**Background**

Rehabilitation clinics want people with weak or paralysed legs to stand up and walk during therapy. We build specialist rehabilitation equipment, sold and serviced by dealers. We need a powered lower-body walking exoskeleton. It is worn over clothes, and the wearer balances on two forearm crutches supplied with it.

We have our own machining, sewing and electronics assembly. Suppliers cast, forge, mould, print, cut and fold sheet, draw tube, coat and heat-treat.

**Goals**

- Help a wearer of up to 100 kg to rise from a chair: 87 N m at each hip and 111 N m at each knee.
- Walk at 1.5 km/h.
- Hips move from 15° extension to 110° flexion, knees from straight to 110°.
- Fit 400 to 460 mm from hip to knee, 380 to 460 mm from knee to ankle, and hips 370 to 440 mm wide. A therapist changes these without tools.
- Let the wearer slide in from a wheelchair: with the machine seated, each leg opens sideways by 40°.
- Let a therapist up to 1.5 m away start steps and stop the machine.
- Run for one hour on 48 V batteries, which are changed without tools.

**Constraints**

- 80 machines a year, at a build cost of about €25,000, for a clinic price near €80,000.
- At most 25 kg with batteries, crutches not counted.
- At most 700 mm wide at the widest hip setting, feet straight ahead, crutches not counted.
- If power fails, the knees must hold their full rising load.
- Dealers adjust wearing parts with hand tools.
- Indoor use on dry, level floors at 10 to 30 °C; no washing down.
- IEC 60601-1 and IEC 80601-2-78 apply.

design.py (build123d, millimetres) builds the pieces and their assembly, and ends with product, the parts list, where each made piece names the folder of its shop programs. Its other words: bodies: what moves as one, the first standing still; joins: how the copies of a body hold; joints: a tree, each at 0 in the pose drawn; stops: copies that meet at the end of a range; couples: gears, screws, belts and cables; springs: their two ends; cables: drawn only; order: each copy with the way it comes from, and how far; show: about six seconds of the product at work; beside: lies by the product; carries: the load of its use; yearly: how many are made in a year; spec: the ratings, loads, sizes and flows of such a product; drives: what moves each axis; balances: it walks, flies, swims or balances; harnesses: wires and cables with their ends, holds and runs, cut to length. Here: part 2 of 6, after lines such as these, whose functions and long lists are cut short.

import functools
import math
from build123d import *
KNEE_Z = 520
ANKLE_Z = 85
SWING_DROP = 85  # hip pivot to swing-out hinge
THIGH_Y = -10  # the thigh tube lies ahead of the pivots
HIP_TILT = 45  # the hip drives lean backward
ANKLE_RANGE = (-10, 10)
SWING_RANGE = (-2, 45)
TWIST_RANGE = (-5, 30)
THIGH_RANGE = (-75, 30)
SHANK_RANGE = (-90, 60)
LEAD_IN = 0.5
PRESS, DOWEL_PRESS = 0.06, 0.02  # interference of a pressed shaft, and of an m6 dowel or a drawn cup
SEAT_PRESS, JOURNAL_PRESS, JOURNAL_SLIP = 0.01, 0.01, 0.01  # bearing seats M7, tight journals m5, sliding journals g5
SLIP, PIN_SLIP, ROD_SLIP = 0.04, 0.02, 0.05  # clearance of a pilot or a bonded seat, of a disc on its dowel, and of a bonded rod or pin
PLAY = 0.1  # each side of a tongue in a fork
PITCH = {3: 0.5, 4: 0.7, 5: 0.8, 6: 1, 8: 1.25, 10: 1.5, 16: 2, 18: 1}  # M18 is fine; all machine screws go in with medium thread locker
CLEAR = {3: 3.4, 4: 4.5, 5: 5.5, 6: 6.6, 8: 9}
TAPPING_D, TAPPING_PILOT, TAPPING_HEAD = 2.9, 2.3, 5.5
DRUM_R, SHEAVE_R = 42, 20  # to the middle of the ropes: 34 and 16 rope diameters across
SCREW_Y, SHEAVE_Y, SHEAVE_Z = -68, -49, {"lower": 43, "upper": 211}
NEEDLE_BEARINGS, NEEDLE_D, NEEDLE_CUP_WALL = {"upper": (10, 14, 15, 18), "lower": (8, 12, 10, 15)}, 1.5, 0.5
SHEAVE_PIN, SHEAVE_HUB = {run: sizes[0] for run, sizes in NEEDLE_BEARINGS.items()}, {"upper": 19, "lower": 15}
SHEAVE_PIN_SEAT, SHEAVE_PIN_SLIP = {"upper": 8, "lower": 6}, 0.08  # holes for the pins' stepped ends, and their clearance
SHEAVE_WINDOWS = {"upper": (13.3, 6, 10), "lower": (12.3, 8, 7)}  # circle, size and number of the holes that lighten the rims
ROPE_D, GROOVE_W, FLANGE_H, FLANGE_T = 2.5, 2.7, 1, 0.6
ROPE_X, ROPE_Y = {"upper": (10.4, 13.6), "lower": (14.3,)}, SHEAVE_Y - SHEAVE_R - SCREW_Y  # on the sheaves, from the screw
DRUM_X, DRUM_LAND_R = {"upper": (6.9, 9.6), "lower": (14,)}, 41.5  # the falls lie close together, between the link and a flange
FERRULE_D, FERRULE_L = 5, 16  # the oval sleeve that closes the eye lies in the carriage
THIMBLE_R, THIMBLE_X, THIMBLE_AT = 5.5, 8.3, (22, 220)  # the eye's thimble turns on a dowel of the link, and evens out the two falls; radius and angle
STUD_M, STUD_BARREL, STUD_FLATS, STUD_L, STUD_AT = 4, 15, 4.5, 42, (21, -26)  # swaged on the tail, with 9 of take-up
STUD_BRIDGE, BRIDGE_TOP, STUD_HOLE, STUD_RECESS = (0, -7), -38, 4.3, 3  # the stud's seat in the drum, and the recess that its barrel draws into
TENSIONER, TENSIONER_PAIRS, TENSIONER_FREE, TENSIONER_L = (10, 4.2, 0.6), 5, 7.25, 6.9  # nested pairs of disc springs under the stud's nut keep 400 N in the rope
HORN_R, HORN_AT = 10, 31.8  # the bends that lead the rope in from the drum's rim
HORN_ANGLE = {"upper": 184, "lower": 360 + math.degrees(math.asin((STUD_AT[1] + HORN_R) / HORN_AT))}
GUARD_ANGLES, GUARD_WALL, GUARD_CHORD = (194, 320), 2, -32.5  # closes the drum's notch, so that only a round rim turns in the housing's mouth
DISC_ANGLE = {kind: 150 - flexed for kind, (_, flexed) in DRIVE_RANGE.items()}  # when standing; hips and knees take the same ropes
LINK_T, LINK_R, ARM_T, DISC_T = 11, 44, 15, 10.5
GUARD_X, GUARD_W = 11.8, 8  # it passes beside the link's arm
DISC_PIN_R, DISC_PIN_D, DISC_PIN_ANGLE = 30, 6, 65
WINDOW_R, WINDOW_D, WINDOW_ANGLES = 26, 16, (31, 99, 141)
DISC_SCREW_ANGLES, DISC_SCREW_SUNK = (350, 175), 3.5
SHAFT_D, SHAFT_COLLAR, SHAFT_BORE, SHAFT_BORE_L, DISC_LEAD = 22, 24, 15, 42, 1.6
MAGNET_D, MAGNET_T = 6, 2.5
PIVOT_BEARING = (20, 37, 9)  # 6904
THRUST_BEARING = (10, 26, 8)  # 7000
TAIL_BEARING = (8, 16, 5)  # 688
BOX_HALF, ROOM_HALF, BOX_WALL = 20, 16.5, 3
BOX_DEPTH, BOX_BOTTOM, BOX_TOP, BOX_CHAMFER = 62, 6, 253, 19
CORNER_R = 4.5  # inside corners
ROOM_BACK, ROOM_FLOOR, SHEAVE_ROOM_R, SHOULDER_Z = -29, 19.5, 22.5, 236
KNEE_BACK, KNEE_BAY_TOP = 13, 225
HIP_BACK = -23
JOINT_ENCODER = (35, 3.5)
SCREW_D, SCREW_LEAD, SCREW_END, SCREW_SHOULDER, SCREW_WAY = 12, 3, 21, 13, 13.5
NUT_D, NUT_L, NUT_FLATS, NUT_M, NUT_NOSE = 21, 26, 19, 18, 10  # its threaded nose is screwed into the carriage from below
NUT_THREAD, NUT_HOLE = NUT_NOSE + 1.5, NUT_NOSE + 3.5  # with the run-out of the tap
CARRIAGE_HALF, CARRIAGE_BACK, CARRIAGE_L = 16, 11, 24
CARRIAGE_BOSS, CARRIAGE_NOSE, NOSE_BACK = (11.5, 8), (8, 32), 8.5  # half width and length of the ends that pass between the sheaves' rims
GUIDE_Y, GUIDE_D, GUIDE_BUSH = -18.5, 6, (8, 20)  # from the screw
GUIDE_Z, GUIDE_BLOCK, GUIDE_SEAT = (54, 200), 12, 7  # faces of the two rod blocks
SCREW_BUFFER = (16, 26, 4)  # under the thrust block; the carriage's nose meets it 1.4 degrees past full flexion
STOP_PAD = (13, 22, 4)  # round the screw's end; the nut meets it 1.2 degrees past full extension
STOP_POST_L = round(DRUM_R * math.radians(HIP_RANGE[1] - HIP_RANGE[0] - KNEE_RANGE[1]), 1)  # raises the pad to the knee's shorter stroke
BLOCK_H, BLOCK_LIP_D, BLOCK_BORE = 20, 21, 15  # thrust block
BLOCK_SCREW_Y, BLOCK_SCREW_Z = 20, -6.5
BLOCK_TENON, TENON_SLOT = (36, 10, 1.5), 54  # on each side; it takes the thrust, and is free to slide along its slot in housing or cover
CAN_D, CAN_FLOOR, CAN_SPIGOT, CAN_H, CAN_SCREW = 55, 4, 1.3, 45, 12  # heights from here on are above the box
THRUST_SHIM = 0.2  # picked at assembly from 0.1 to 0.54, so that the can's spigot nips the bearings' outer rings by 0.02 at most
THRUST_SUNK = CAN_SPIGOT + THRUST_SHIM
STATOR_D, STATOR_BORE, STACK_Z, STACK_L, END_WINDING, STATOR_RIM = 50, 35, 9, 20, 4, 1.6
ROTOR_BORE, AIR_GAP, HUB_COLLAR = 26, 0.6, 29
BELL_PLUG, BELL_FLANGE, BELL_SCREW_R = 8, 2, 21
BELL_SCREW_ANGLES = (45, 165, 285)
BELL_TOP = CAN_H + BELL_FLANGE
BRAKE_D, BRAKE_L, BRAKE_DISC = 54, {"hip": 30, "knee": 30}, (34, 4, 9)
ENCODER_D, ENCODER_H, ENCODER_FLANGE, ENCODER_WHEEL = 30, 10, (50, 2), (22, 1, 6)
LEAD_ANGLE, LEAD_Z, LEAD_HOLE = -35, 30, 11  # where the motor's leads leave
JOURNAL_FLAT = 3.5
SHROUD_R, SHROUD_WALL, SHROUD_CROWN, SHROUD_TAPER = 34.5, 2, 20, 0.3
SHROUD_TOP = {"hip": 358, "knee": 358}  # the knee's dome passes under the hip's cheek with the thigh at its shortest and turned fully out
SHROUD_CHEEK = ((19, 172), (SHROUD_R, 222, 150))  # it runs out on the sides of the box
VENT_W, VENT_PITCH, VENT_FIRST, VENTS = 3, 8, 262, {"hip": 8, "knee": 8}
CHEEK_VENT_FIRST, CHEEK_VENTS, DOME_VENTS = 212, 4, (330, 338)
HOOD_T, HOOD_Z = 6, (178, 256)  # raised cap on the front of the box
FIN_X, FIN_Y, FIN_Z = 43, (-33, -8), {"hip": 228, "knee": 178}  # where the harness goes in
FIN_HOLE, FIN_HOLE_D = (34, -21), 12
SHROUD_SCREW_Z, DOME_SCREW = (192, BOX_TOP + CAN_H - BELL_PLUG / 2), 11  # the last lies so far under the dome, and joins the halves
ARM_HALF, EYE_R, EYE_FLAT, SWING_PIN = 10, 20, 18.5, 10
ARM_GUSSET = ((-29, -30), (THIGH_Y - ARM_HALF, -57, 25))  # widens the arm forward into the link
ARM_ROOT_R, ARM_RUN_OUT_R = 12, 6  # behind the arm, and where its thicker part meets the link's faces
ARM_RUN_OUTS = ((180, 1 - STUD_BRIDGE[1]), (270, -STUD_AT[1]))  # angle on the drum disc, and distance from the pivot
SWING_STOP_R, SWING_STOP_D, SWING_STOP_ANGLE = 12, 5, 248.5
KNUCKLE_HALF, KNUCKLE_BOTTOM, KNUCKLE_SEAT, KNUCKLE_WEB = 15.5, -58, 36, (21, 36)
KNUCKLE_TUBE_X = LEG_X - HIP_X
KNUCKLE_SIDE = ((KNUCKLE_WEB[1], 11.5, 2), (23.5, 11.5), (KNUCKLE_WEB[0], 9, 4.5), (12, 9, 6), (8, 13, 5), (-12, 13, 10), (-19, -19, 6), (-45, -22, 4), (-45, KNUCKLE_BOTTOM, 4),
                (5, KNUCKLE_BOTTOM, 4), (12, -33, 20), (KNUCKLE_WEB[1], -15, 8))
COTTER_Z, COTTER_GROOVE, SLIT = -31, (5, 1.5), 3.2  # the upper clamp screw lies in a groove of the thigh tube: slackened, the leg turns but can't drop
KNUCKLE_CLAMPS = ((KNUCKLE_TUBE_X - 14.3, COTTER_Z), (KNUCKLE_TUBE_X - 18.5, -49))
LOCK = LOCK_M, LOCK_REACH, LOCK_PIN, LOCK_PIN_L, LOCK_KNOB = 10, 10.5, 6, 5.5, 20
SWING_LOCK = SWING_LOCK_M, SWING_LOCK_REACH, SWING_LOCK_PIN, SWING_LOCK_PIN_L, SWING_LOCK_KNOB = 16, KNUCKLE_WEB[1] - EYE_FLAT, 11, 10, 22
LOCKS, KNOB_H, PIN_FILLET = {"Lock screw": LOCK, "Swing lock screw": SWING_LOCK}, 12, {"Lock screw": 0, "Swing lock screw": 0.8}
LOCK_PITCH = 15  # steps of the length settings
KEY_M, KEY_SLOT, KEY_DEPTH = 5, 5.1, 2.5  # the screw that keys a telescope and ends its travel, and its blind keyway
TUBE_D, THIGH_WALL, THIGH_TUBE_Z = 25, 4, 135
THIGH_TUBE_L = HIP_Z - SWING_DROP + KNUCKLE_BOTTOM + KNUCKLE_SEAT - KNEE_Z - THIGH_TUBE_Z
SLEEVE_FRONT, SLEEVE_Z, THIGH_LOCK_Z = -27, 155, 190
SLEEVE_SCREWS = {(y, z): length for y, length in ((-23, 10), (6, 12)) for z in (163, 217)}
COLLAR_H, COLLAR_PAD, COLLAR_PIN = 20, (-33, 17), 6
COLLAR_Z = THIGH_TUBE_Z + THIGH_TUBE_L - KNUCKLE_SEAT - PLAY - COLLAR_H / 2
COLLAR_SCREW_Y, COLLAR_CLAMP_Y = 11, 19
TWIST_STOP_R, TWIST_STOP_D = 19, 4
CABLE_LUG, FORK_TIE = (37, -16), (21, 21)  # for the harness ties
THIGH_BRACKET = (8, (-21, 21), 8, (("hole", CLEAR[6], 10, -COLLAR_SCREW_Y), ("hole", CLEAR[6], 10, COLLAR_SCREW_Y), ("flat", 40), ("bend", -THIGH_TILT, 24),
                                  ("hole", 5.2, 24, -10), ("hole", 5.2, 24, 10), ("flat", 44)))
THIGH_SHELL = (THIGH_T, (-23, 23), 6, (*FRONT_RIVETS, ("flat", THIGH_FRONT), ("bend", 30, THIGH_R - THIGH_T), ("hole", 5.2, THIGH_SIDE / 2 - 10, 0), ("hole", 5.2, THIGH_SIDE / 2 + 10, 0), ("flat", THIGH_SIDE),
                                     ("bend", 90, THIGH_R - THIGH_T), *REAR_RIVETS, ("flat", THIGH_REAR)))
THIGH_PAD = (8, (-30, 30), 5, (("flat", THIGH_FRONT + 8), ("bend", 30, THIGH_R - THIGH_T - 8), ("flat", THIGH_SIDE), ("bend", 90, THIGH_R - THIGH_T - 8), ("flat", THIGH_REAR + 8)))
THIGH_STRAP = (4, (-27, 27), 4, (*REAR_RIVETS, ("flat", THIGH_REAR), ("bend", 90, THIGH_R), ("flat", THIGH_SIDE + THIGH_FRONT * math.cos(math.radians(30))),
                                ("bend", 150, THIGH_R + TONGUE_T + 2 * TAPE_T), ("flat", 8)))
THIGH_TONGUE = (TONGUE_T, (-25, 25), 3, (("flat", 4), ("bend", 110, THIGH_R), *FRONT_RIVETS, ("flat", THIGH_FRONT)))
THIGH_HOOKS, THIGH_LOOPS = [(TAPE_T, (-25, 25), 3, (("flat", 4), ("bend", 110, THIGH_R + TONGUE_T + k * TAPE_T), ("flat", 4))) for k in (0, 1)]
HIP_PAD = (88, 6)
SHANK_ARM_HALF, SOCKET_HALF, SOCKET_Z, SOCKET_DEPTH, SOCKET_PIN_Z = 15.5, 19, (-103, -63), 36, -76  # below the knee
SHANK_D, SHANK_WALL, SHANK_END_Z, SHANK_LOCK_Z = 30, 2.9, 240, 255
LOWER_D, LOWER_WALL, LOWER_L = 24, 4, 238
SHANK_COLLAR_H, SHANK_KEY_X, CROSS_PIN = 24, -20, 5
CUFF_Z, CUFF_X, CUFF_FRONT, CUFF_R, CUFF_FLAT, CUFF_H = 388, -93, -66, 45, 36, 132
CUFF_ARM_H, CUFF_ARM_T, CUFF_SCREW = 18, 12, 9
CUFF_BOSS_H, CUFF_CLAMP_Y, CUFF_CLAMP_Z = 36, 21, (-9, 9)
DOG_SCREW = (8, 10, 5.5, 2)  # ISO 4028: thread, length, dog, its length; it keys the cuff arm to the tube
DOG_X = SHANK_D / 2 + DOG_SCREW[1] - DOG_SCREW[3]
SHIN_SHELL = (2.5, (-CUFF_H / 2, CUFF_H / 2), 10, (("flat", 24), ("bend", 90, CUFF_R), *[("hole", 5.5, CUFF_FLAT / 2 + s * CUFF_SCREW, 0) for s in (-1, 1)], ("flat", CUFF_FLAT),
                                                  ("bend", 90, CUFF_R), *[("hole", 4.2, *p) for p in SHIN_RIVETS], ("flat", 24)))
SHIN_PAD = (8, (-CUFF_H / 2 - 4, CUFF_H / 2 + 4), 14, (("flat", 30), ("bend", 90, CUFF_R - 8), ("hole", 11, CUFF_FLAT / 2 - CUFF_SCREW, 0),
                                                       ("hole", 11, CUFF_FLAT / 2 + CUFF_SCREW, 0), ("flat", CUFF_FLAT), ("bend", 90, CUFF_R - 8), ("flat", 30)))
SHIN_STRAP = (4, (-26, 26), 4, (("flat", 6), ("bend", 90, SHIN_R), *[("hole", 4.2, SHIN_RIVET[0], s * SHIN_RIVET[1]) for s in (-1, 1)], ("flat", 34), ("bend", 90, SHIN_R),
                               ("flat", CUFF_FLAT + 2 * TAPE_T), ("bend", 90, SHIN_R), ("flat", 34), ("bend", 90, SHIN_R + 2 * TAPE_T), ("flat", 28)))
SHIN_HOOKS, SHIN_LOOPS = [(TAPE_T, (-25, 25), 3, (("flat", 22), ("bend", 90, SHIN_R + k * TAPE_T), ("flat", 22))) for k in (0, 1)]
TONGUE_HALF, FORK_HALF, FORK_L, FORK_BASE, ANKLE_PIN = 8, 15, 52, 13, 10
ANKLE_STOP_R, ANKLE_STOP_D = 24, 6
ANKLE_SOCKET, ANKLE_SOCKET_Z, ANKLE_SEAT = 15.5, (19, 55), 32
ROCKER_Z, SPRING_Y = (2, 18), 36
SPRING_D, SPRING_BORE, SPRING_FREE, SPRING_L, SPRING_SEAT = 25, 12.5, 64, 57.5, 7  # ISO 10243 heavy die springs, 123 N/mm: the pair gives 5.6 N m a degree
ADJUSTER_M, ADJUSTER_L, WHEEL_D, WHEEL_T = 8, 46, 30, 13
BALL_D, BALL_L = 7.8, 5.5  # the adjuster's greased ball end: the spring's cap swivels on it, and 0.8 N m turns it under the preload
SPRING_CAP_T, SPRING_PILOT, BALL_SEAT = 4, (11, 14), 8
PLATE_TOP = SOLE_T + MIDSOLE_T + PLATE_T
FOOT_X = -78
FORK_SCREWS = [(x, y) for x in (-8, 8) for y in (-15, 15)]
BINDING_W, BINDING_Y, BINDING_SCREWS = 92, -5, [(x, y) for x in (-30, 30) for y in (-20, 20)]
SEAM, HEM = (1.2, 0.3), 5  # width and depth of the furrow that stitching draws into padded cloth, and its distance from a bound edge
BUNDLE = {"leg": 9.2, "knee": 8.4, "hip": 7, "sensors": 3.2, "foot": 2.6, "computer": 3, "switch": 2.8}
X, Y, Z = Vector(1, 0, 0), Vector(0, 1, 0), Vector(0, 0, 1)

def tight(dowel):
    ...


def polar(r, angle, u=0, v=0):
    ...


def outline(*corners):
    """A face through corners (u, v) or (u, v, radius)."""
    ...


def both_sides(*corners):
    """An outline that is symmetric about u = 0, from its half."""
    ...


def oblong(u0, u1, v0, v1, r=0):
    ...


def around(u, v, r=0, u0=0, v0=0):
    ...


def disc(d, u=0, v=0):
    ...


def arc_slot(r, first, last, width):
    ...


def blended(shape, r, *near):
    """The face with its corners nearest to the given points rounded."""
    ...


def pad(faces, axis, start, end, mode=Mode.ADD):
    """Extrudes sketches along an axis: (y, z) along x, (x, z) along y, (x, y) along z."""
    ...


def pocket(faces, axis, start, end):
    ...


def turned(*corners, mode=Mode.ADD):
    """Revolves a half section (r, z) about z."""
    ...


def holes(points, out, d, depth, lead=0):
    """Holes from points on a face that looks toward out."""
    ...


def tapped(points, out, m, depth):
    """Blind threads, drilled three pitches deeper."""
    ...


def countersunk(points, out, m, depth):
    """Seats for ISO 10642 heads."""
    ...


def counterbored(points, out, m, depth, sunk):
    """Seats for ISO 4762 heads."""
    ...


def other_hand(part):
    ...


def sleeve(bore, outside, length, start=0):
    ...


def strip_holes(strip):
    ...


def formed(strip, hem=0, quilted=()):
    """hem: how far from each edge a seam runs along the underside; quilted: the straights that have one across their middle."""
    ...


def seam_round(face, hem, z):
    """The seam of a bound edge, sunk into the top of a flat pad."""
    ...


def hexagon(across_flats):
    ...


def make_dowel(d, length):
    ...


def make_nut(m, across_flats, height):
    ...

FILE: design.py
# ---- Rope drum and pivot
def link_head_features(toward):
    """Shaft seat, dowels, windows and disc screws of a link; toward turns an angle of the drum disc into one in (y, z)."""
    face = LINK_T / 2
    for s in (-1, 1):
        holes([(s * face, 0, 0)], X * s, SHAFT_D, LINK_T, LEAD_IN)
    holes([(face, *polar(r, toward(a))) for r, a in ((DISC_PIN_R, DISC_PIN_ANGLE), THIMBLE_AT)], X, tight(DISC_PIN_D), LINK_T, LEAD_IN)
    holes([(face, *polar(WINDOW_R, toward(a))) for a in WINDOW_ANGLES], X, WINDOW_D, LINK_T)
    holes([(face, *polar(WINDOW_R, toward(a))) for a in DISC_SCREW_ANGLES], X, 4, LINK_T)


def grooves(r, *middles):
    """The rim of a rope wheel in half section, with round grooves that bed the rope."""
    rim, root, half = r + FLANGE_H, r - ROPE_D / 2, GROOVE_W / 2
    return [c for z in middles for c in ((rim, z - half), (root, z - half, half), (root, z + half, half), (rim, z + half))]


def ferrule_seat(start, end, *shoulders):
    """A ferrule's pocket along u. The cutter runs out sideways at a shoulder, and leaves it flat."""
    half, r = FERRULE_D / 2 + PLAY, GROOVE_W / 2
    return oblong(start, end, -half, half, r) + [around(GROOVE_W, 2 * half + GROOVE_W, r, u) for u in shoulders]


def horn_middle(run):
    return polar(HORN_AT, HORN_ANGLE[run])


def to_thimble(apart=None):
    """The direction from the upper horn to the thimble; or where on the horn a tangent to both begins, given the sum or the difference of their radii."""
    u, v = [end - start for start, end in zip(horn_middle("upper"), polar(*THIMBLE_AT))]
    return 360 + math.degrees(math.atan2(v, u) - (math.acos(apart / math.hypot(u, v)) if apart else 0))


def horn_corners(run, last):
    """Where the groove's flanges run out, and the rounded corner that the rope follows inward."""
    first, r = HORN_ANGLE[run], HORN_R - ROPE_D / 2
    half = (last - first) / 2
    return [polar(20, first - math.copysign(90, half), *polar(r, first, *horn_middle(run))), (*polar(r / math.cos(math.radians(half)), first + half, *horn_middle(run)), r)]


def drum_notch():
    """What is cut off the disc's rim: from one horn round the thimble, over the stud's bridge and along its bed to the other."""
    rim, (u, v), (near, far), last = DRUM_R + FLANGE_H, STUD_AT, STUD_BRIDGE, to_thimble(HORN_R + THIMBLE_R + 0.5)
    upper = horn_corners("upper", last)
    bay = polar((far - upper[1][0]) / math.cos(math.radians(last + 90)), last + 90, *upper[1][:2])
    recess = [(near, v - 4.5, 1), (near - STUD_RECESS, v - 3.2, 2), (near - STUD_RECESS, v + 3.2, 2), (near + 1, v + 5, 4)]
    stud_bed = [(*bay, 8), (far, BRIDGE_TOP, 1), (near, BRIDGE_TOP, 1), *recess, (u - 4, v + 5, 10), (u + 1.5, v + 3.5, 4), (u + 5, v + ROPE_D / 2, 4)]
    return outline(*upper, *stud_bed, *reversed(horn_corners("lower", 270)), (2 * rim, -rim - 1), (-2 * rim, -rim - 1))


@functools.cache
def make_drum_disc():
    """It lies on the link with z = 0. With the guard off, the stud's nut is reached through the housing's mouth."""
    rim, root, half, (near, far) = DRUM_R + FLANGE_H, DRUM_R - ROPE_D / 2, GROOVE_W / 2, STUD_BRIDGE
    *falls, tail = [x - LINK_T / 2 for x in DRUM_X["upper"] + DRUM_X["lower"]]
    section = outline((0, 0), (DRUM_LAND_R, 0), (DRUM_LAND_R, falls[1]), (rim, falls[1]), *grooves(DRUM_R, tail), (rim, DISC_T), (0, DISC_T))
    with BuildPart() as piece:
        revolve(Plane.XZ * (section - [oblong(root, rim + 5, z - half, z + half, half) for z in falls]).face(), Axis.Z)
        pocket(drum_notch(), "z", 0, DISC_T)
        holes([(far, STUD_AT[1], DISC_T / 2)], -X, STUD_HOLE, near - far)
        holes([((near + far) / 2, BRIDGE_TOP, GUARD_X - LINK_T / 2)], -Y, 3, STUD_AT[1] - BRIDGE_TOP)
        holes([(*polar(WINDOW_R, a), DISC_T) for a in WINDOW_ANGLES], Z, WINDOW_D, DISC_T)
        holes([(*polar(DISC_PIN_R, DISC_PIN_ANGLE), DISC_T)], Z, DISC_PIN_D + PIN_SLIP, DISC_T)
        holes([(0, 0, 0)], -Z, SHAFT_D, DISC_T, DISC_LEAD)
        counterbored([(*polar(WINDOW_R, a), DISC_T) for a in DISC_SCREW_ANGLES], Z, 4, DISC_T, DISC_SCREW_SUNK)
    return piece.part


def make_mirrored_drum_disc():
    with BuildPart() as piece:
        add(make_drum_disc())
        mirror(about=Plane.XY, mode=Mode.REPLACE)
    return piece.part


def make_drum_guard():
    (near, far), half = STUD_BRIDGE, GUARD_W / 2
    sector = outline((0, 0), *[polar(3 * LINK_R, a) for a in GUARD_ANGLES])
    hollow = disc(2 * (LINK_R - GUARD_WALL)) & oblong(-LINK_R, LINK_R, GUARD_CHORD, LINK_R)
    with BuildPart() as piece:
        pad((disc(2 * LINK_R) & sector) - hollow - oblong(far - 0.2, near + 0.2, BRIDGE_TOP, 0), "z", -half, half)
        countersunk([((near + far) / 2, -LINK_R, 0)], -Y, 3, LINK_R + BRIDGE_TOP)
    return piece.part


def make_rope_thimble():
    bore, rim, middle = (DISC_PIN_D + ROD_SLIP) / 2, THIMBLE_R + FLANGE_H, THIMBLE_X - LINK_T / 2
    with BuildPart() as piece:
        turned((bore, 0), (rim, 0), *grooves(THIMBLE_R, middle), (rim, 2 * middle), (THIMBLE_R - 1, 2 * middle), (THIMBLE_R - 1, DISC_T), (bore, DISC_T))
    return piece.part


def shaft_half(fit, collar=False):
    """From the link's seat out to the end of a journal that is so much over its bearing's bore."""
    end, journal, pilot, seat, face = ROOM_HALF + PIVOT_BEARING[2], (PIVOT_BEARING[0] + fit) / 2, (SHAFT_D - SLIP) / 2, (SHAFT_D + PRESS) / 2, LINK_T / 2
    start = [(seat, face), (SHAFT_COLLAR / 2, face), (SHAFT_COLLAR / 2, face + 0.4), (pilot, face + 1.4)] if collar else [(seat, face - LEAD_IN), (pilot, face)]
    return [*start, (pilot, ROOM_HALF), (journal, ROOM_HALF), (journal, end - LEAD_IN), (journal - LEAD_IN, end)]


def make_joint_shaft():
    """It is pressed into the link up to its collar. The journal toward the cover slides, so that the cover lifts off with its bearing."""
    end = ROOM_HALF + PIVOT_BEARING[2]
    with BuildPart() as piece:
        turned((0, -end), *[(r, -z) for r, z in reversed(shaft_half(JOURNAL_PRESS))], *shaft_half(-JOURNAL_SLIP, collar=True), (0, end))
        holes([(0, 0, end)], Z, MAGNET_D + 0.1, MAGNET_T)
        holes([(0, 0, -end)], -Z, SHAFT_BORE, SHAFT_BORE_L)
    return piece.part


def sheave_rim(run):
    """The inner and the outer face of a sheave's rim."""
    return min(ROPE_X[run]) - GROOVE_W / 2 - FLANGE_T, max(ROPE_X[run]) + GROOVE_W / 2 + FLANGE_T


def make_sheave(run):
    """Two rims on one hub; the screw, and the ropes on their way down to the drum, pass between them."""
    bore, hub, end, rim = tight(NEEDLE_BEARINGS[run][1]) / 2, SHEAVE_HUB[run] / 2, ROOM_HALF - PLAY, SHEAVE_R + FLANGE_H
    inner, outer = sheave_rim(run)
    half = [(hub, inner), (rim, inner), *grooves(SHEAVE_R, *ROPE_X[run]), (rim, outer), (hub, outer), (hub, end), (bore + LEAD_IN, end), (bore, end - LEAD_IN)]
    circle, d, count = SHEAVE_WINDOWS[run]
    with BuildPart() as piece:
        turned(*[(r, -z, *more) for r, z, *more in reversed(half)], *half)
        holes([(*polar(circle, k * 360 / count), end) for k in range(count)], Z, d, 2 * end)
    return piece.part


def sheave_pin_half(run):
    """From the needles' raceway, ground to h5, over its lead-in and the shoulder to the end."""
    race, tip, shoulder = SHEAVE_PIN[run] / 2, (SHEAVE_PIN_SEAT[run] - SHEAVE_PIN_SLIP) / 2, ROOM_HALF - PLAY
    return [(race, shoulder - 0.8), (race - 0.2, shoulder), (tip, shoulder, LEAD_IN), (tip, BOX_HALF - 0.3), (tip - 0.3, BOX_HALF)]


def make_sheave_pin(run):
    """Its shoulders are trapped between housing and cover."""
    half = sheave_pin_half(run)
    with BuildPart() as piece:
        turned((0, -BOX_HALF), *[(r, -z, *more) for r, z, *more in reversed(half)], *half, (0, BOX_HALF))
    return piece.part


def make_needle_cup(run):
    bore, outside, width, _ = NEEDLE_BEARINGS[run]
    with BuildPart() as cup:
        Cylinder(outside / 2, width)
        fillet(cup.edges().filter_by(GeomType.CIRCLE), 0.8 * NEEDLE_CUP_WALL)  # drawn and rolled over
        Cylinder(outside / 2 - NEEDLE_CUP_WALL, width - 2 * NEEDLE_CUP_WALL, mode=Mode.SUBTRACT)
        Cylinder(bore / 2 + 0.2 * NEEDLE_D, width, mode=Mode.SUBTRACT)  # the lips keep the cage in
    return Pos(0, 0, width / 2) * cup.part


def make_needle_cage(run):
    bore, _, width, count = NEEDLE_BEARINGS[run]
    middle, room = (bore + NEEDLE_D) / 2, width - 2 * NEEDLE_CUP_WALL
    with BuildPart() as needles:
        Cylinder(middle + 0.25 * NEEDLE_D, room - 0.2)  # the cage
        Cylinder(middle - 0.2 * NEEDLE_D, room, mode=Mode.SUBTRACT)
        with PolarLocations(middle, count):
            Cylinder(NEEDLE_D / 2 - 0.01, room - 0.4 * NEEDLE_D - 0.6)
    return Pos(0, 0, width / 2) * needles.part


def make_rope_stud():
    with BuildPart() as piece:
        pad(hexagon(STUD_FLATS), "z", 0, STUD_BARREL)
        pad(disc(STUD_M), "z", STUD_BARREL, STUD_L)
        pocket(disc(ROPE_D), "z", 0, STUD_BARREL - 1)
    return piece.part


def make_rope_tensioner():
    (outside, bore, thick), pitch = TENSIONER, TENSIONER_L / TENSIONER_PAIRS
    rim, eye, land, pair = outside / 2, bore / 2, 0.3, 2 * thick
    with BuildPart() as piece:
        for k in range(TENSIONER_PAIRS):
            (low, high), way = ((rim, eye), -land) if k % 2 == 0 else ((eye, rim), land)
            turned(*[(r, k * pitch + z) for r, z in ((low, 0), (low + way, 0), (high, pitch - pair), (high, pitch), (high - way, pitch), (low, pair))])
    return piece.part


def make_stud_nut():
    with BuildPart() as piece:
        add(make_nut(STUD_M, 7, 3.2))
        turned((STUD_M / 2, 3.2), (3.3, 3.2), (3.3, 5, 0.5), (STUD_M / 2, 5))
    return piece.part


def make_rope_ferrule():
    inner, outer = ROPE_X["upper"]
    with BuildPart() as piece:
        pad(around(outer - inner + FERRULE_D, FERRULE_D, FERRULE_D / 2, (inner + outer) / 2) - [disc(ROPE_D, x) for x in (inner, outer)], "z", -FERRULE_L / 2, FERRULE_L / 2)
    return piece.part


def make_inner_ring(bore, outside, width):
    return sleeve(bore, bore + 0.32 * (outside - bore), width)


def make_outer_ring(bore, outside, width):
    with BuildPart() as piece:
        land, seal = outside / 2 - 0.16 * (outside - bore), bore / 2 + 0.16 * (outside - bore) + 0.02
        turned((land, 0), (outside / 2, 0), (outside / 2, width), (land, width), (land, width - 0.3), (seal, width - 0.3), (seal, 0.3), (land, 0.3))
    return piece.part


def make_joint_encoder():
    return sleeve(0, *JOINT_ENCODER)


def make_encoder_magnet():
    return sleeve(0, MAGNET_D, MAGNET_T)


# ---- Ball screw, carriage and guide, about the screw's axis
def make_ball_screw(kind):
    journal, width = THRUST_BEARING[0] + JOURNAL_PRESS, THRUST_BEARING[2]
    shoulder, tail = -THRUST_SUNK - 2 * width, TAIL_BEARING[0] / 2
    top = BELL_TOP + BRAKE_L[kind] + ENCODER_WHEEL[2]
    with BuildPart() as piece:
        turned((0, SCREW_END - BOX_TOP), (SCREW_D / 2, SCREW_END - BOX_TOP), (SCREW_D / 2, shoulder - 2), (SCREW_SHOULDER / 2, shoulder - 2), (SCREW_SHOULDER / 2, shoulder),
               (journal / 2, shoulder), (journal / 2, CAN_FLOOR), (tail, CAN_FLOOR), (tail, top - LEAD_IN), (tail - LEAD_IN, top), (0, top))
        flat = oblong(JOURNAL_FLAT, journal, -journal, journal)
        pocket(flat, "z", CAN_FLOOR + 1, STACK_Z)
        if BRAKE_L[kind]:
            pocket(flat, "z", BELL_TOP, top)
    return piece.part


def make_ball_nut():
    with BuildPart() as piece:
        pad(disc(NUT_D), "z", 0, NUT_L)
        pocket([around(2, NUT_D, 0, s * (NUT_FLATS / 2 + 1)) for s in (-1, 1)], "z", 4, 12)
        pad(disc(NUT_M), "z", -NUT_NOSE, 0)
        pocket(disc(SCREW_D), "z", -NUT_NOSE, NUT_L)
    return piece.part


def make_carriage():
    """Each side holds the ferrule of a rope, and is cut back where it nears the sheaves' rims."""
    half, end, front, fall = CARRIAGE_HALF, CARRIAGE_L / 2, GUIDE_Y - GUIDE_D - 1, ROPE_X["upper"][0]
    (boss, below), (nose, above), shoulder = CARRIAGE_BOSS, CARRIAGE_NOSE, FERRULE_L / 2 + PLAY / 2
    seat = Pos(ROPE_Y, 0) * Rot(0, 0, 90) * ferrule_seat(-shoulder, shoulder, *[s * (shoulder - GROOVE_W / 2) for s in (-1, 1)])
    with BuildPart() as piece:
        pad(both_sides((7, front, 3), (half, -12, 3), (half, CARRIAGE_BACK, 3)), "z", -end, end)
        pad(oblong(-boss, boss, -boss, CARRIAGE_BACK, 6), "z", -end - below, -end)
        pad(oblong(-nose, nose, -boss, NOSE_BACK, 2), "z", end, end + above)
        for d, depth in ((NUT_M, NUT_THREAD), (NUT_M - PITCH[NUT_M], NUT_HOLE)):
            holes([(0, 0, -end - below)], -Z, d, depth)
        holes([(0, 0, end + above)], Z, SCREW_WAY, above + CARRIAGE_L)
        holes([(0, GUIDE_Y, -end)], -Z, GUIDE_BUSH[0], CARRIAGE_L, LEAD_IN)
        for s in (-1, 1):
            for waist, z in ((boss, -end), (nose, end)):
                pocket(outline((2, z), (12.5, 0), (NUT_D, 0), (NUT_D, z)), "x", s * waist, s * half)
            for x, z in zip(ROPE_X["upper"], (end, -end)):
                pocket(around(GROOVE_W, end, 0, ROPE_Y, z / 2), "x", s * (x - GROOVE_W / 2), s * half)
            pocket(seat, "x", s * (fall - FERRULE_D / 2), s * half)
    return piece.part


def make_guide_bush():
    return sleeve(GUIDE_D + SLIP, *GUIDE_BUSH)


def make_guide_rod():
    return make_dowel(GUIDE_D, GUIDE_Z[1] - GUIDE_Z[0] + 2 * GUIDE_SEAT)


def make_rod_block():
    with BuildPart() as piece:
        pad(oblong(-ROOM_HALF, ROOM_HALF, -GUIDE_BLOCK / 2, GUIDE_BLOCK / 2, 0.5), "z", -GUIDE_BLOCK, 0)
        holes([(0, 0, 0)], Z, GUIDE_D + ROD_SLIP, GUIDE_SEAT + 0.3, LEAD_IN)
        for s in (-1, 1):
            tapped([(s * ROOM_HALF, 0, -GUIDE_BLOCK / 2)], X * s, 4, 9.6)
    return piece.part


def make_screw_buffer():
    *size, thick = SCREW_BUFFER
    with BuildPart() as piece:
        pad(around(*size, 2) - disc(SCREW_SHOULDER), "z", 0, thick)
    return piece.part


def make_stop_pad():
    return sleeve(*STOP_PAD)


def make_stop_post():
    return sleeve(*STOP_PAD[:2], STOP_POST_L)


def can_screws(z):
    return [(a * CAN_SCREW, b * CAN_SCREW, z) for a in (-1, 1) for b in (-1, 1)]


def make_thrust_block():
    _, seat, width = THRUST_BEARING
    half, (length, height, depth) = BOX_DEPTH / 2 - BOX_WALL - PLAY, BLOCK_TENON
    run_out = [(ROOM_HALF + depth, length / 2), (ROOM_HALF, length / 2 + 3, 6), (ROOM_HALF, half - 2)]
    with BuildPart() as piece:
        pad(oblong(-ROOM_HALF, ROOM_HALF, -half, half, 1), "z", -BLOCK_H, 0)
        pad(both_sides(*[(x, -y, *r) for x, y, *r in reversed(run_out)], *run_out), "z", -BLOCK_H, height - BLOCK_H)
        holes([(0, 0, 0)], Z, seat - SEAT_PRESS, 2 * width + THRUST_SUNK, LEAD_IN)
        holes([(0, 0, 0)], Z, BLOCK_LIP_D, 2 * width + THRUST_SUNK + 0.5)
        holes([(0, 0, 0)], Z, BLOCK_BORE, BLOCK_H)
        tapped(can_screws(0), Z, 4, 9.6)
        for s in (-1, 1):
            tapped([(s * ROOM_HALF, y, BLOCK_SCREW_Z) for y in (-BLOCK_SCREW_Y, BLOCK_SCREW_Y)], X * s, 4, 9.6)
    return piece.part


def make_thrust_shim():
    return sleeve(BLOCK_LIP_D, THRUST_BEARING[1] - PLAY, THRUST_SHIM)


# ---- Motor, brake and encoder; z = 0 is the top of the box
def radial(angle):
    return Vector(*polar(1, angle))


def can_holes():
    """Angle, height and size of the holes in the can's wall: bell screws, leads, and the key's way to the set screw."""
    return [*[(a, CAN_H - BELL_PLUG / 2, CLEAR[3]) for a in range(0, 360, 90)], (LEAD_ANGLE, LEAD_Z, LEAD_HOLE), (180 - LEAD_ANGLE, LEAD_Z, LEAD_HOLE), (0, STACK_Z - 2.3, 4)]


def make_motor_can():
    spigot, ledge = (THRUST_BEARING[1] - SEAT_PRESS - SLIP) / 2, STATOR_D / 2 - STATOR_RIM + 0.4
    with BuildPart() as piece:
        turned((BLOCK_LIP_D / 2, -CAN_SPIGOT), (spigot, -CAN_SPIGOT), (spigot, 0), (CAN_D / 2, 0), (CAN_D / 2, CAN_H), (STATOR_D / 2 + LEAD_IN, CAN_H),
               (STATOR_D / 2, CAN_H - LEAD_IN), (STATOR_D / 2, STACK_Z), (ledge, STACK_Z), (ledge, CAN_FLOOR - 0.5), (BLOCK_LIP_D / 2, CAN_FLOOR - 0.5))
        countersunk(can_screws(CAN_FLOOR - 0.5), Z, 4, CAN_FLOOR)
        for angle, z, d in can_holes():
            holes([(*polar(CAN_D / 2, angle), z)], radial(angle), d, 5)
    return piece.part


def bell_screws(z):
    return [(*polar(BELL_SCREW_R, a), z) for a in BELL_SCREW_ANGLES]


def make_end_bell():
    _, seat, width = TAIL_BEARING
    plug, low = (STATOR_D - SLIP) / 2, CAN_H - BELL_PLUG
    with BuildPart() as piece:
        turned((0, low), (plug - LEAD_IN, low), (plug, low + LEAD_IN), (plug, CAN_H), (CAN_D / 2, CAN_H), (CAN_D / 2, BELL_TOP), (0, BELL_TOP))
        holes([(0, 0, low)], -Z, seat - SEAT_PRESS, width, LEAD_IN)
        holes([(0, 0, low)], -Z, seat - 2.5, BELL_TOP - low)
        holes(bell_screws(BELL_TOP), Z, 3, BELL_TOP - low)
        for angle in range(0, 360, 90):
            tapped([(*polar(plug, angle), CAN_H - BELL_PLUG / 2)], radial(angle), 3, 7)
    return piece.part


def make_rotor_hub():
    bore, seat, top = (TAIL_BEARING[0] + SLIP) / 2, (ROTOR_BORE - SLIP) / 2, STACK_Z + STACK_L
    with BuildPart() as piece:
        turned((bore, CAN_FLOOR), (HUB_COLLAR / 2, CAN_FLOOR), (HUB_COLLAR / 2, STACK_Z), (seat, STACK_Z), (seat, top - LEAD_IN), (seat - LEAD_IN, top), (bore, top))
        holes([(HUB_COLLAR / 2, 0, can_holes()[-1][1])], X, 3, HUB_COLLAR / 2)
    return piece.part


def make_motor_stator():
    with BuildPart() as piece:
        pad(disc(STATOR_D - 0.05) - disc(STATOR_BORE), "z", STACK_Z, STACK_Z + STACK_L)
    return piece.part


def make_motor_winding():
    with BuildPart() as piece:
        turned((STATOR_BORE / 2 + 0.5, 0), (STATOR_D / 2 - STATOR_RIM - 0.6, 0), (STATOR_D / 2 - STATOR_RIM - 0.6, END_WINDING, 1.5), (STATOR_BORE / 2 + 0.5, END_WINDING, 1.5))
    return piece.part


def make_motor_rotor():
    return sleeve(ROTOR_BORE, STATOR_BORE - 2 * AIR_GAP, STACK_L, STACK_Z)


def make_brake_body():
    d, low, high = BRAKE_DISC
    with BuildPart() as piece:
        pad(disc(BRAKE_D) - disc(TAIL_BEARING[0] + 4), "z", 0, BRAKE_L["knee"])
        pocket(disc(d + 2), "z", low - 0.1, high + 0.1)
        holes(bell_screws(0), -Z, CLEAR[3], BRAKE_L["knee"])
    return piece.part


def make_brake_disc():
    d, low, high = BRAKE_DISC
    with BuildPart() as piece:
        pad(disc(d) - (disc(TAIL_BEARING[0]) - oblong(JOURNAL_FLAT, d, -d, d)), "z", low, high)
    return piece.part


def make_motor_encoder():
    flange, thick = ENCODER_FLANGE
    with BuildPart() as piece:
        turned((0, 0), (flange / 2, 0), (flange / 2, thick), (ENCODER_D / 2, thick), (ENCODER_D / 2, ENCODER_H), (0, ENCODER_H))
        holes([(0, 0, 0)], -Z, ENCODER_WHEEL[0] + 2, ENCODER_WHEEL[2] + 1)
        holes(bell_screws(0), -Z, CLEAR[3], thick)
    return piece.part


def make_encoder_wheel():
    d, low, high = ENCODER_WHEEL
    return sleeve(TAIL_BEARING[0], d, high - low, low)

# ---- Vented motor shroud about the screw's axis, with the harness fin toward +x
@functools.cache
def shroud(kind):
    top, wall, face, fin = SHROUD_TOP[kind], SHROUD_WALL, BOX_DEPTH / 2, FIN_Z[kind]
    (tip, low), (_, waist, bow) = SHROUD_CHEEK
    front, bulge = -1 if kind == "knee" else 1, HIP_BACK - SCREW_Y
    dome = [(0, low), *SHROUD_CHEEK, (SHROUD_R - SHROUD_TAPER, top - 2, SHROUD_CROWN), (0, top)]
    skirt, box = [(face + HOOD_T, HOOD_Z[0], 2), (face + HOOD_T, HOOD_Z[1] - 16, 10)], [(face + 0.2, low - 1)]
    if kind == "hip":
        shoulder = SHOULDER_Z + face - bulge
        skirt = [(bulge + wall + 0.2, HOOD_Z[0], 1), (bulge + wall + 0.2, shoulder + 3, 10), skirt[1]]
        box = [(bulge + 0.2, low - 1), (bulge + 0.2, shoulder + 1), (face + 0.2, SHOULDER_Z + 2)]
    with BuildPart() as piece:
        turned(*dome)
        hood = [(face - 7, HOOD_Z[0]), *skirt, (face + HOOD_T + 3, HOOD_Z[1] - 4, 4), (face + 1, HOOD_Z[1] + 3), (face - 7, HOOD_Z[1] + 3)]
        pad(outline(*[(front * c[0], *c[1:]) for c in hood]), "x", -BOX_HALF - wall, BOX_HALF + wall)
        pad(outline((BOX_HALF, fin), (FIN_X, fin, 3), (FIN_X - 2, fin + 16, 20), (BOX_HALF + 7, HOOD_Z[1] + 2), (BOX_HALF, HOOD_Z[1] + 2)), "y", *FIN_Y)
        turned((0, low), (tip - wall, low), (SHROUD_R - wall, waist, bow), (SHROUD_R - SHROUD_TAPER - wall, top - 2 - wall, SHROUD_CROWN - wall), (0, top - wall), mode=Mode.SUBTRACT)
        pocket(outline((BOX_HALF - 1, fin + 3), (FIN_X - wall - 0.4, fin + 3), (FIN_X - 2 - wall, fin + 15.5, 18), (BOX_HALF + 5.5, HOOD_Z[1]), (BOX_HALF - 1, HOOD_Z[1])), "y", FIN_Y[0] + wall + 0.5, FIN_Y[1] - wall)
        box += [(face + 0.2, BOX_TOP + 0.3), (-2 * face, BOX_TOP + 0.3), (-2 * face, low - 1)]
        pocket(outline(*[(front * y, z) for y, z in box]), "x", -BOX_HALF - 0.2, BOX_HALF + 0.2)
        add(Solid.revolve(Plane.XZ * outline(*dome), 360, Axis.Z).moved(Pos(0, 0, -1)) & Solid.make_cylinder(5, 2 * SHROUD_R, Plane.YZ.offset(-SHROUD_R)).moved(Pos(0, 0, top - DOME_SCREW)))
        counterbored([(-front * SHROUD_R, 0, top - DOME_SCREW)], X * -front, 3, SHROUD_R, SHROUD_R - 3)
        holes([(0, 0, top - DOME_SCREW)], X * -front, TAPPING_PILOT, 9)
        rows = [VENT_FIRST + k * VENT_PITCH for k in range(VENTS[kind])]
        slots = [oblong(*sorted((s * 7, s * 2 * SHROUD_R)), z, z + VENT_W, 1.4) for s in (-1, 1) for z in rows]
        for s in (-1, 1):
            pocket(slots, "y", s * 6, s * (SHROUD_R + 1))
        rows = [CHEEK_VENT_FIRST + k * VENT_PITCH for k in range(CHEEK_VENTS)]
        pocket([oblong(-12, 12, z, z + VENT_W, 1.4) for z in rows], "x", -BOX_HALF, -SHROUD_R - 1)
        pocket([oblong(-4, 14, z, z + VENT_W, 1.4) for z in rows], "x", BOX_HALF, SHROUD_R + 1)
        if kind == "knee":
            pocket([oblong(-19, -9, z, z + VENT_W, 1.4) for z in DOME_VENTS], "x", -SHROUD_R, SHROUD_R)
        for s in (-1, 1):
            for z, seat, skin in zip(SHROUD_SCREW_Z, (BOX_HALF, CAN_D / 2), (BOX_HALF + 5.5, SHROUD_R - 1)):
                pad(disc(10, 0, z), "x", s * seat, s * skin)
                counterbored([(s * (seat + 10), 0, z)], X * s, 3, 10, 7.4)
        if kind == "knee":
            pocket(oblong(0, FIN_HOLE[0] + 2, FIN_HOLE[1] - FIN_HOLE_D / 2, FIN_Y[1] - wall, 4), "z", fin, fin + 3)
        else:
            holes([(*FIN_HOLE, fin)], -Z, BUNDLE["hip"], 3, LEAD_IN)
    return piece.part


def shroud_half(kind, keep):
    """The halves meet on the dome screw's boss, and leave a shadow gap elsewhere."""
    gap = 0.2 if keep == Keep.TOP else -0.2
    bore = CLEAR[3] if (gap > 0) == (kind == "knee") else TAPPING_PILOT
    with BuildPart() as piece:
        add(shroud(kind))
        split(bisect_by=Plane.YZ.offset(gap), keep=keep)
        pad(Pos(0, SHROUD_TOP[kind] - DOME_SCREW) * (disc(8) - disc(bore)), "x", 0, gap)
    return piece.part


def make_knee_outer_shroud_left():
    return shroud_half("knee", Keep.TOP)


def make_knee_inner_shroud_left():
    return shroud_half("knee", Keep.BOTTOM)


def make_knee_outer_shroud_right():
    return other_hand(make_knee_outer_shroud_left())


def make_knee_inner_shroud_right():
    return other_hand(make_knee_inner_shroud_left())


def make_hip_inner_shroud_left():
    return shroud_half("hip", Keep.TOP)


def make_hip_outer_shroud_left():
    return shroud_half("hip", Keep.BOTTOM)


def make_hip_inner_shroud_right():
    return other_hand(make_hip_inner_shroud_left())


def make_hip_outer_shroud_right():
    return other_hand(make_hip_outer_shroud_left())


# ---- Hip link, knuckle and thigh
def on_hip_link(angle):
    """An angle of the drum disc, as one in the link's (y, z)."""
    return 180 - HIP_TILT - DISC_ANGLE["hip"] - angle


def make_hip_link():
    """The arm keeps its thickness into the drum's notch. It runs out short of the stud's bridge, and beside the way of the socket for the stud's nut."""
    front, back, eye = THIGH_Y - ARM_HALF, THIGH_Y + ARM_HALF, -SWING_DROP
    arm = outline((ARM_GUSSET[0][0], 0), *ARM_GUSSET, (front, eye), (back, eye), (back, 0))
    side = blended(blended(disc(2 * LINK_R) + arm, CORNER_R, ARM_GUSSET[0]), ARM_ROOT_R, (back, -LINK_R))
    neck = (disc(2 * EYE_R, 0, eye) & around(2 * EYE_FLAT, 3 * EYE_R, 0, 0, eye)) + oblong(-ARM_T / 2, ARM_T / 2, eye, eye + EYE_R + 10)
    with BuildPart() as piece:
        pad(side, "x", -ARM_T / 2, ARM_T / 2)
        pad(blended(neck, 5.5, *[(s * ARM_T / 2, eye + EYE_R) for s in (-1, 1)]), "y", front, back)
        for angle, reach in ARM_RUN_OUTS:
            recesses = [oblong(s * LINK_T / 2, s * LINK_R, -2 * LINK_R, reach + ARM_RUN_OUT_R, ARM_RUN_OUT_R) for s in (-1, 1)]
            extrude([Rot(on_hip_link(angle), 0, 0) * recess for recess in recesses], amount=2 * LINK_R, both=True, mode=Mode.SUBTRACT)
        link_head_features(on_hip_link)
        holes([(0, front, eye)], -Y, SWING_PIN + 0.05, 2 * ARM_HALF, LEAD_IN)
        pocket(Pos(0, eye) * arc_slot(SWING_STOP_R, *[SWING_STOP_ANGLE + a for a in SWING_RANGE], SWING_STOP_D + 0.1), "y", front, back)
        for s in (-1, 1):
            holes([(s * EYE_FLAT, THIGH_Y, eye)], X * s, SWING_LOCK_PIN + 0.1, SWING_LOCK_PIN_L + 0.5, LEAD_IN)
    return piece.part


def make_swing_knuckle_left():
    """The heads of its clamp screws look backward, where a key reaches them."""
    fork, floor, (wall, face) = ARM_HALF + PLAY, EYE_R + 0.5, KNUCKLE_WEB
    with BuildPart() as piece:
        pad(outline(*KNUCKLE_SIDE), "y", -KNUCKLE_HALF, KNUCKLE_HALF)
        reliefs = [disc(8.4, wall - 4.2, s * (fork - 1.2)) for s in (-1, 1)]  # for the cutter's radius
        pocket(oblong(-2 * wall, wall, -fork + 1.2, fork - 1.2) + oblong(-3 * wall, wall - 4.2, -fork, fork) + reliefs, "z", -floor, floor)
        holes([(0, KNUCKLE_HALF, 0)], Y, tight(SWING_PIN), 2 * KNUCKLE_HALF, LEAD_IN)
        stop = polar(SWING_STOP_R, SWING_STOP_ANGLE)
        holes([(stop[0], KNUCKLE_HALF, stop[1])], Y, tight(SWING_STOP_D), 2 * KNUCKLE_HALF, LEAD_IN)
        holes([(face, 0, 0)], X, SWING_LOCK_M, face - wall)
        holes([(KNUCKLE_TUBE_X, 0, KNUCKLE_BOTTOM)], -Z, TUBE_D, KNUCKLE_SEAT, LEAD_IN)
        holes([(KNUCKLE_TUBE_X, 0, KNUCKLE_BOTTOM)], -Z, TUBE_D - 4, -KNUCKLE_BOTTOM - floor)
        holes([(KNUCKLE_TUBE_X + TWIST_STOP_R, 0, KNUCKLE_BOTTOM)], -Z, tight(TWIST_STOP_D), 12, LEAD_IN)
        pocket(oblong(-3 * wall, KNUCKLE_TUBE_X, -SLIT / 2, SLIT / 2), "z", KNUCKLE_BOTTOM, 0)
        holes([(x, KNUCKLE_HALF, z) for x, z in KNUCKLE_CLAMPS], Y, CLEAR[6], KNUCKLE_HALF)
        holes([(x, 0, z) for x, z in KNUCKLE_CLAMPS], Y, 6, KNUCKLE_HALF)
    return piece.part


def make_swing_knuckle_right():
    return other_hand(make_swing_knuckle_left())


def make_lock_screw(name):
    m, reach, pin, length, knob = LOCKS[name]
    tip, crest, neck, relief, r = -reach - length, m / 2, m / 2 - 0.7 * PITCH[m], PITCH[m] + 1, knob / 2
    with BuildPart() as piece:
        turned((0, tip), (pin / 2 - LEAD_IN, tip), (pin / 2, tip + LEAD_IN), (pin / 2, -reach, PIN_FILLET[name]), (crest - 1, -reach), (crest, 1 - reach), (crest, 0), (neck, 0), (neck, relief),
               (r - LEAD_IN, relief), (r, relief + LEAD_IN), (r, relief + KNOB_H - 1), (r - 1, relief + KNOB_H), (0, relief + KNOB_H))
    return piece.part


def telescope_tube(d, wall, length, lock, travel, toward, key_side):
    """An inner tube with lock holes that look toward a side, and its keyway; lock: where the pin stands, travel: how far that place moves."""
    half = KEY_SLOT / 2
    pad(disc(d) - disc(d - 2 * wall), "z", 0, length)
    holes([toward * d / 2 + Z * (lock + z) for z in range(travel[0], travel[1] + 1, LOCK_PITCH)], toward, LOCK_PIN + 0.1, d / 2)
    pocket(oblong(-half, half, lock + travel[0] - half, lock + travel[1] + half, half), "x", key_side * (d / 2 - KEY_DEPTH), key_side * d)


def make_thigh_tube():
    (width, depth), groove = COTTER_GROOVE, THIGH_TUBE_L - KNUCKLE_SEAT - KNUCKLE_BOTTOM + COTTER_Z
    with BuildPart() as piece:
        telescope_tube(TUBE_D, THIGH_WALL, THIGH_TUBE_L, THIGH_LOCK_Z - THIGH_TUBE_Z, (-THIGH_RANGE[1], -THIGH_RANGE[0]), Y, 1)
        pocket(disc(TUBE_D + 2) - disc(TUBE_D - 2 * depth), "z", groove - width / 2, groove + width / 2)
        holes([(TUBE_D / 2, 0, COLLAR_Z - THIGH_TUBE_Z)], X, COLLAR_PIN, TUBE_D)
    return piece.part


def make_thigh_sleeve():
    with BuildPart() as piece:
        pad(oblong(-ROOM_HALF, ROOM_HALF, SLEEVE_FRONT, KNEE_BACK), "z", SLEEVE_Z, KNEE_BAY_TOP)
        holes([(0, THIGH_Y, KNEE_BAY_TOP)], Z, TUBE_D + 0.1, KNEE_BAY_TOP - SLEEVE_Z, LEAD_IN)
        holes([(0, KNEE_BACK, THIGH_LOCK_Z)], Y, LOCK_M, KNEE_BACK - THIGH_Y)
        holes([(ROOM_HALF, THIGH_Y, THIGH_LOCK_Z)], X, KEY_M, ROOM_HALF)
        for s in (-1, 1):
            for spot, length in SLEEVE_SCREWS.items():
                tapped([(s * ROOM_HALF, *spot)], X * s, 4, length - 2.4)
    return piece.part


def clamp_features(d, height, y, screws=(0,)):
    """Bore, slit toward +y and the M5 screws across it, for a ring on a leg tube."""
    holes([(0, 0, height / 2)], Z, d, height, LEAD_IN)
    pocket(oblong(-SLIT / 2, SLIT / 2, 0, 2 * y), "z", -height / 2, height / 2)
    holes([(10, y, z) for z in screws], X, CLEAR[5], 10)
    holes([(0, y, z) for z in screws], X, 5, 10)


def make_thigh_collar():
    face, half = COLLAR_PAD
    (u, v), back = CABLE_LUG, COLLAR_CLAMP_Y + 7
    with BuildPart() as piece:
        pad(outline((face, -half, 2), (u - 16, -half, 5), (u - 8, v - 6, 5), (u, v - 6, 1), (u, v + 6, 1), (26, 0, 6), (24, 13, 6), (10, 13), (10, back, 2), (-10, back, 2), (-10, half - 1.5), (face, half, 2)),
            "z", -COLLAR_H / 2, COLLAR_H / 2)
        clamp_features(TUBE_D, COLLAR_H, COLLAR_CLAMP_Y)
        pocket(arc_slot(TWIST_STOP_R, -TWIST_RANGE[1], -TWIST_RANGE[0], TWIST_STOP_D + 0.1), "z", -COLLAR_H / 2, COLLAR_H / 2)
        tapped([(u, v, 0)], X, 3, 4.5)
        tapped([(face, s * COLLAR_SCREW_Y, 0) for s in (-1, 1)], -X, 6, 13.5)
        holes([(face, 0, 0)], -X, tight(COLLAR_PIN), -face)
    return piece.part


def make_thigh_bracket():
    thick = THIGH_BRACKET[0]
    with BuildPart() as piece:
        add(formed(THIGH_BRACKET))
        countersunk([hole.position + Z * thick for hole in strip_holes(THIGH_BRACKET)[:2]], Z, 6, thick)
    return piece.part


def make_thigh_shell():
    return formed(THIGH_SHELL)


def make_thigh_pad():
    return formed(THIGH_PAD)


def make_thigh_strap():
    return formed(THIGH_STRAP, HEM)


def make_thigh_tongue():
    return formed(THIGH_TONGUE)


def make_thigh_hook_tape():
    return formed(THIGH_HOOKS)


def make_thigh_loop_tape():
    return formed(THIGH_LOOPS)


def make_hip_pad():
    d, thick = HIP_PAD
    with BuildPart() as piece:
        pad(disc(d), "z", 0, thick)
        seam_round(disc(d), HEM, thick)
    return piece.part


def make_rivet(d, grip):
    with BuildPart() as piece:
        turned((0, -grip - 0.6 * d), (0.85 * d, -grip - 0.5 * d, 0.4 * d), (0.85 * d, -grip), (d / 2, -grip), (d / 2, 0), (0.85 * d, 0), (0.85 * d, 0.5 * d, 0.4 * d), (0, 0.6 * d))
    return piece.part


# ---- Shank
def make_shank_head():
    low, high = SOCKET_Z
    arm = both_sides((SOCKET_HALF, high), (SHANK_ARM_HALF, high + 2.5, CORNER_R), (SHANK_ARM_HALF, 0))
    with BuildPart() as piece:
        pad(blended(disc(2 * LINK_R) + arm, CORNER_R, *[(s * SHANK_ARM_HALF, -LINK_R) for s in (-1, 1)]), "x", -LINK_T / 2, LINK_T / 2)
        pad(arm - disc(2 * LINK_R + 1), "x", -ARM_T / 2, ARM_T / 2)
        pad(around(2 * SOCKET_HALF, 2 * SOCKET_HALF, 10), "z", low, high)
        link_head_features(lambda a: a + DISC_ANGLE["knee"])
        holes([(0, 0, low)], -Z, SHANK_D + 0.1, SOCKET_DEPTH, LEAD_IN)
        holes([(SOCKET_HALF, 0, SOCKET_PIN_Z)], X, tight(CROSS_PIN), 2 * SOCKET_HALF)
    return piece.part


def make_upper_shank():
    r, length = SHANK_D / 2, KNEE_Z + SOCKET_Z[0] + SOCKET_DEPTH - SHANK_END_Z
    with BuildPart() as piece:
        pad(disc(SHANK_D) - disc(SHANK_D - 2 * SHANK_WALL), "z", 0, length)
        holes([(r, 0, KNEE_Z + SOCKET_PIN_Z - SHANK_END_Z)], X, CROSS_PIN, SHANK_D)
        holes([(r, 0, CUFF_Z - SHANK_END_Z)], X, DOG_SCREW[2] + 0.1, r)
        holes([(r, 0, SHANK_LOCK_Z - SHANK_END_Z)], X, LOCK_M + 0.2, r)
        holes([(-r, 0, SHANK_LOCK_Z - SHANK_END_Z)], -X, KEY_M + 0.2, r)
    return piece.part


def make_lower_shank():
    """Lock holes and keyway lie at the sides, where the ankle's moment doesn't strain the tube."""
    bottom = ANKLE_Z + ANKLE_SOCKET_Z[1] - ANKLE_SEAT
    with BuildPart() as piece:
        telescope_tube(LOWER_D, LOWER_WALL, LOWER_L, SHANK_LOCK_Z - bottom, SHANK_RANGE, X, -1)
        holes([(LOWER_D / 2, 0, ANKLE_SEAT / 2)], X, CROSS_PIN, LOWER_D)
    return piece.part


def make_shank_collar():
    face, r = LOWER_D / 2 + LOCK_REACH, SHANK_D / 2 + 4
    with BuildPart() as piece:
        pad(outline((SHANK_KEY_X, -r, 14), (face, -r, 10), (face, r, 10), (SHANK_KEY_X, r, 14)), "z", -SHANK_COLLAR_H / 2, SHANK_COLLAR_H / 2)
        holes([(0, 0, SHANK_COLLAR_H / 2)], Z, SHANK_D + 0.1, SHANK_COLLAR_H, LEAD_IN)
        holes([(face, 0, 0)], X, LOCK_M, face)
        holes([(SHANK_KEY_X, 0, 0)], -X, KEY_M, -SHANK_KEY_X)
    return piece.part


def make_cuff_arm():
    r, back, end, t = SHANK_D / 2 + 4, CUFF_CLAMP_Y + 6, CUFF_X - CUFF_FLAT / 2, CUFF_ARM_T
    with BuildPart() as piece:
        pad(outline((DOG_X, 15.5, 10), (10, 15.5), (10, back, 2), (-10, back, 2), (-10, 15.5), (-r, 15.5, 7), (-r, -r, r), (DOG_X, -r, 13)), "z", -CUFF_BOSS_H / 2, CUFF_BOSS_H / 2)
        pad(outline((-r, 0), (-r, CUFF_FRONT, 52), (end, CUFF_FRONT, 2), (end, CUFF_FRONT - t, 5), (-r + t + 2, CUFF_FRONT - t, 50), (-r + t + 6, -r, 6), (9, -r), (9, 0)), "z", -CUFF_ARM_H / 2, CUFF_ARM_H / 2)
        clamp_features(SHANK_D, CUFF_BOSS_H, CUFF_CLAMP_Y, CUFF_CLAMP_Z)
        holes([(DOG_X, 0, 0)], X, DOG_SCREW[0], DOG_X)
        holes([(CUFF_X + s * CUFF_SCREW, CUFF_FRONT, 0) for s in (-1, 1)], Y, 5, t)
    return piece.part


def make_shin_shell():
    return formed(SHIN_SHELL)


def make_shin_pad():
    return formed(SHIN_PAD)


def make_shin_strap():
    return formed(SHIN_STRAP, HEM)


def make_shin_hook_tape():
    return formed(SHIN_HOOKS)


def make_shin_loop_tape():
    return formed(SHIN_LOOPS)


# ---- Ankle and foot
def make_ankle_body():
    (low, high), (neck, top), end, half = ROCKER_Z, ANKLE_SOCKET_Z, SPRING_Y + 9, TONGUE_HALF - PLAY
    with BuildPart() as piece:
        pad(both_sides((14, -ANKLE_STOP_R - 9, 8), (16, low, 5), (end, low, 3), (end, high, 3), (ANKLE_SOCKET, high, 6), (ANKLE_SOCKET, top)), "x", -half, half)
        pad(oblong(-ANKLE_SOCKET, ANKLE_SOCKET, neck, top), "x", -ANKLE_SOCKET, ANKLE_SOCKET)
        holes([(half, 0, 0)], X, ANKLE_PIN + 2, 2 * half, LEAD_IN)
        pocket(arc_slot(ANKLE_STOP_R, *[270 + a for a in ANKLE_RANGE], ANKLE_STOP_D + 0.1), "x", -half, half)
        holes([(0, 0, top)], Z, LOWER_D + 0.1, ANKLE_SEAT, LEAD_IN)
        holes([(ANKLE_SOCKET, 0, top - ANKLE_SEAT / 2)], X, tight(CROSS_PIN), 2 * ANKLE_SOCKET)
        holes([(0, s * SPRING_Y, high) for s in (-1, 1)], Z, ADJUSTER_M, high - low)
    return piece.part


def make_ankle_bush():
    return sleeve(ANKLE_PIN + SLIP, ANKLE_PIN + 2, 15, -7.5)


def make_ankle_fork():
    base = PLATE_TOP + FORK_BASE
    with BuildPart() as piece:
        pad(both_sides((FORK_L, PLATE_TOP), (FORK_L, base, 2), (22, base, 5.5), (22, base + 14, 20), (13, ANKLE_Z + 14, 14)), "x", -FORK_HALF, FORK_HALF)
        pocket(oblong(-TONGUE_HALF, TONGUE_HALF, ANKLE_Z - ANKLE_STOP_R - 13, 2 * ANKLE_Z), "y", -FORK_L, FORK_L)
        holes([(FORK_HALF, 0, ANKLE_Z)], X, tight(ANKLE_PIN), 2 * FORK_HALF, LEAD_IN)
        holes([(FORK_HALF, 0, ANKLE_Z - ANKLE_STOP_R)], X, tight(ANKLE_STOP_D), 2 * FORK_HALF, LEAD_IN)
        holes([(FORK_HALF, 0, base + 4)], X, 20, 2 * FORK_HALF)
        holes([(0, s * SPRING_Y, base + 3) for s in (-1, 1)], Z, SPRING_D + 1, SPRING_SEAT + 3)
        tapped([(*p, PLATE_TOP) for p in FORK_SCREWS], -Z, 5, 14.5)
        for s in (-1, 1):
            tapped([(s * FORK_HALF, *FORK_TIE)], X * s, 3, 4.5)
    return piece.part


def make_ankle_spring():
    return sleeve(SPRING_BORE, SPRING_D, SPRING_L)


def make_spring_adjuster():
    ball, r = BALL_D / 2, ADJUSTER_M / 2
    with BuildPart() as piece:
        turned((0, 0), (ball, 0, ball), (ball, BALL_L), (r, BALL_L), (r, ADJUSTER_L), (0, ADJUSTER_L))
    return piece.part


def make_spring_cap():
    pilot, low = SPRING_PILOT[0] / 2, -SPRING_PILOT[1]
    with BuildPart() as piece:
        turned((0, low), (pilot - 1.5, low), (pilot, low + 4), (pilot, 0), (SPRING_D / 2, 0), (SPRING_D / 2, SPRING_CAP_T), (0, SPRING_CAP_T))
        with Locations((0, 0, SPRING_CAP_T)):
            Sphere(BALL_SEAT / 2, mode=Mode.SUBTRACT)
    return piece.part


def make_thumb_wheel():
    r, half = WHEEL_D / 2, WHEEL_T / 2
    with BuildPart() as piece:
        turned((0, -half), (r - 1.5, -half), (r, 1.5 - half), (r, half - 1.5), (r - 1.5, half), (0, half))
        tapped([(r, 0, 0)], X, ADJUSTER_M, 16)
    return piece.part


def binding_screws():
    return [(FOOT_X + x, BINDING_Y + y) for x, y in BINDING_SCREWS]
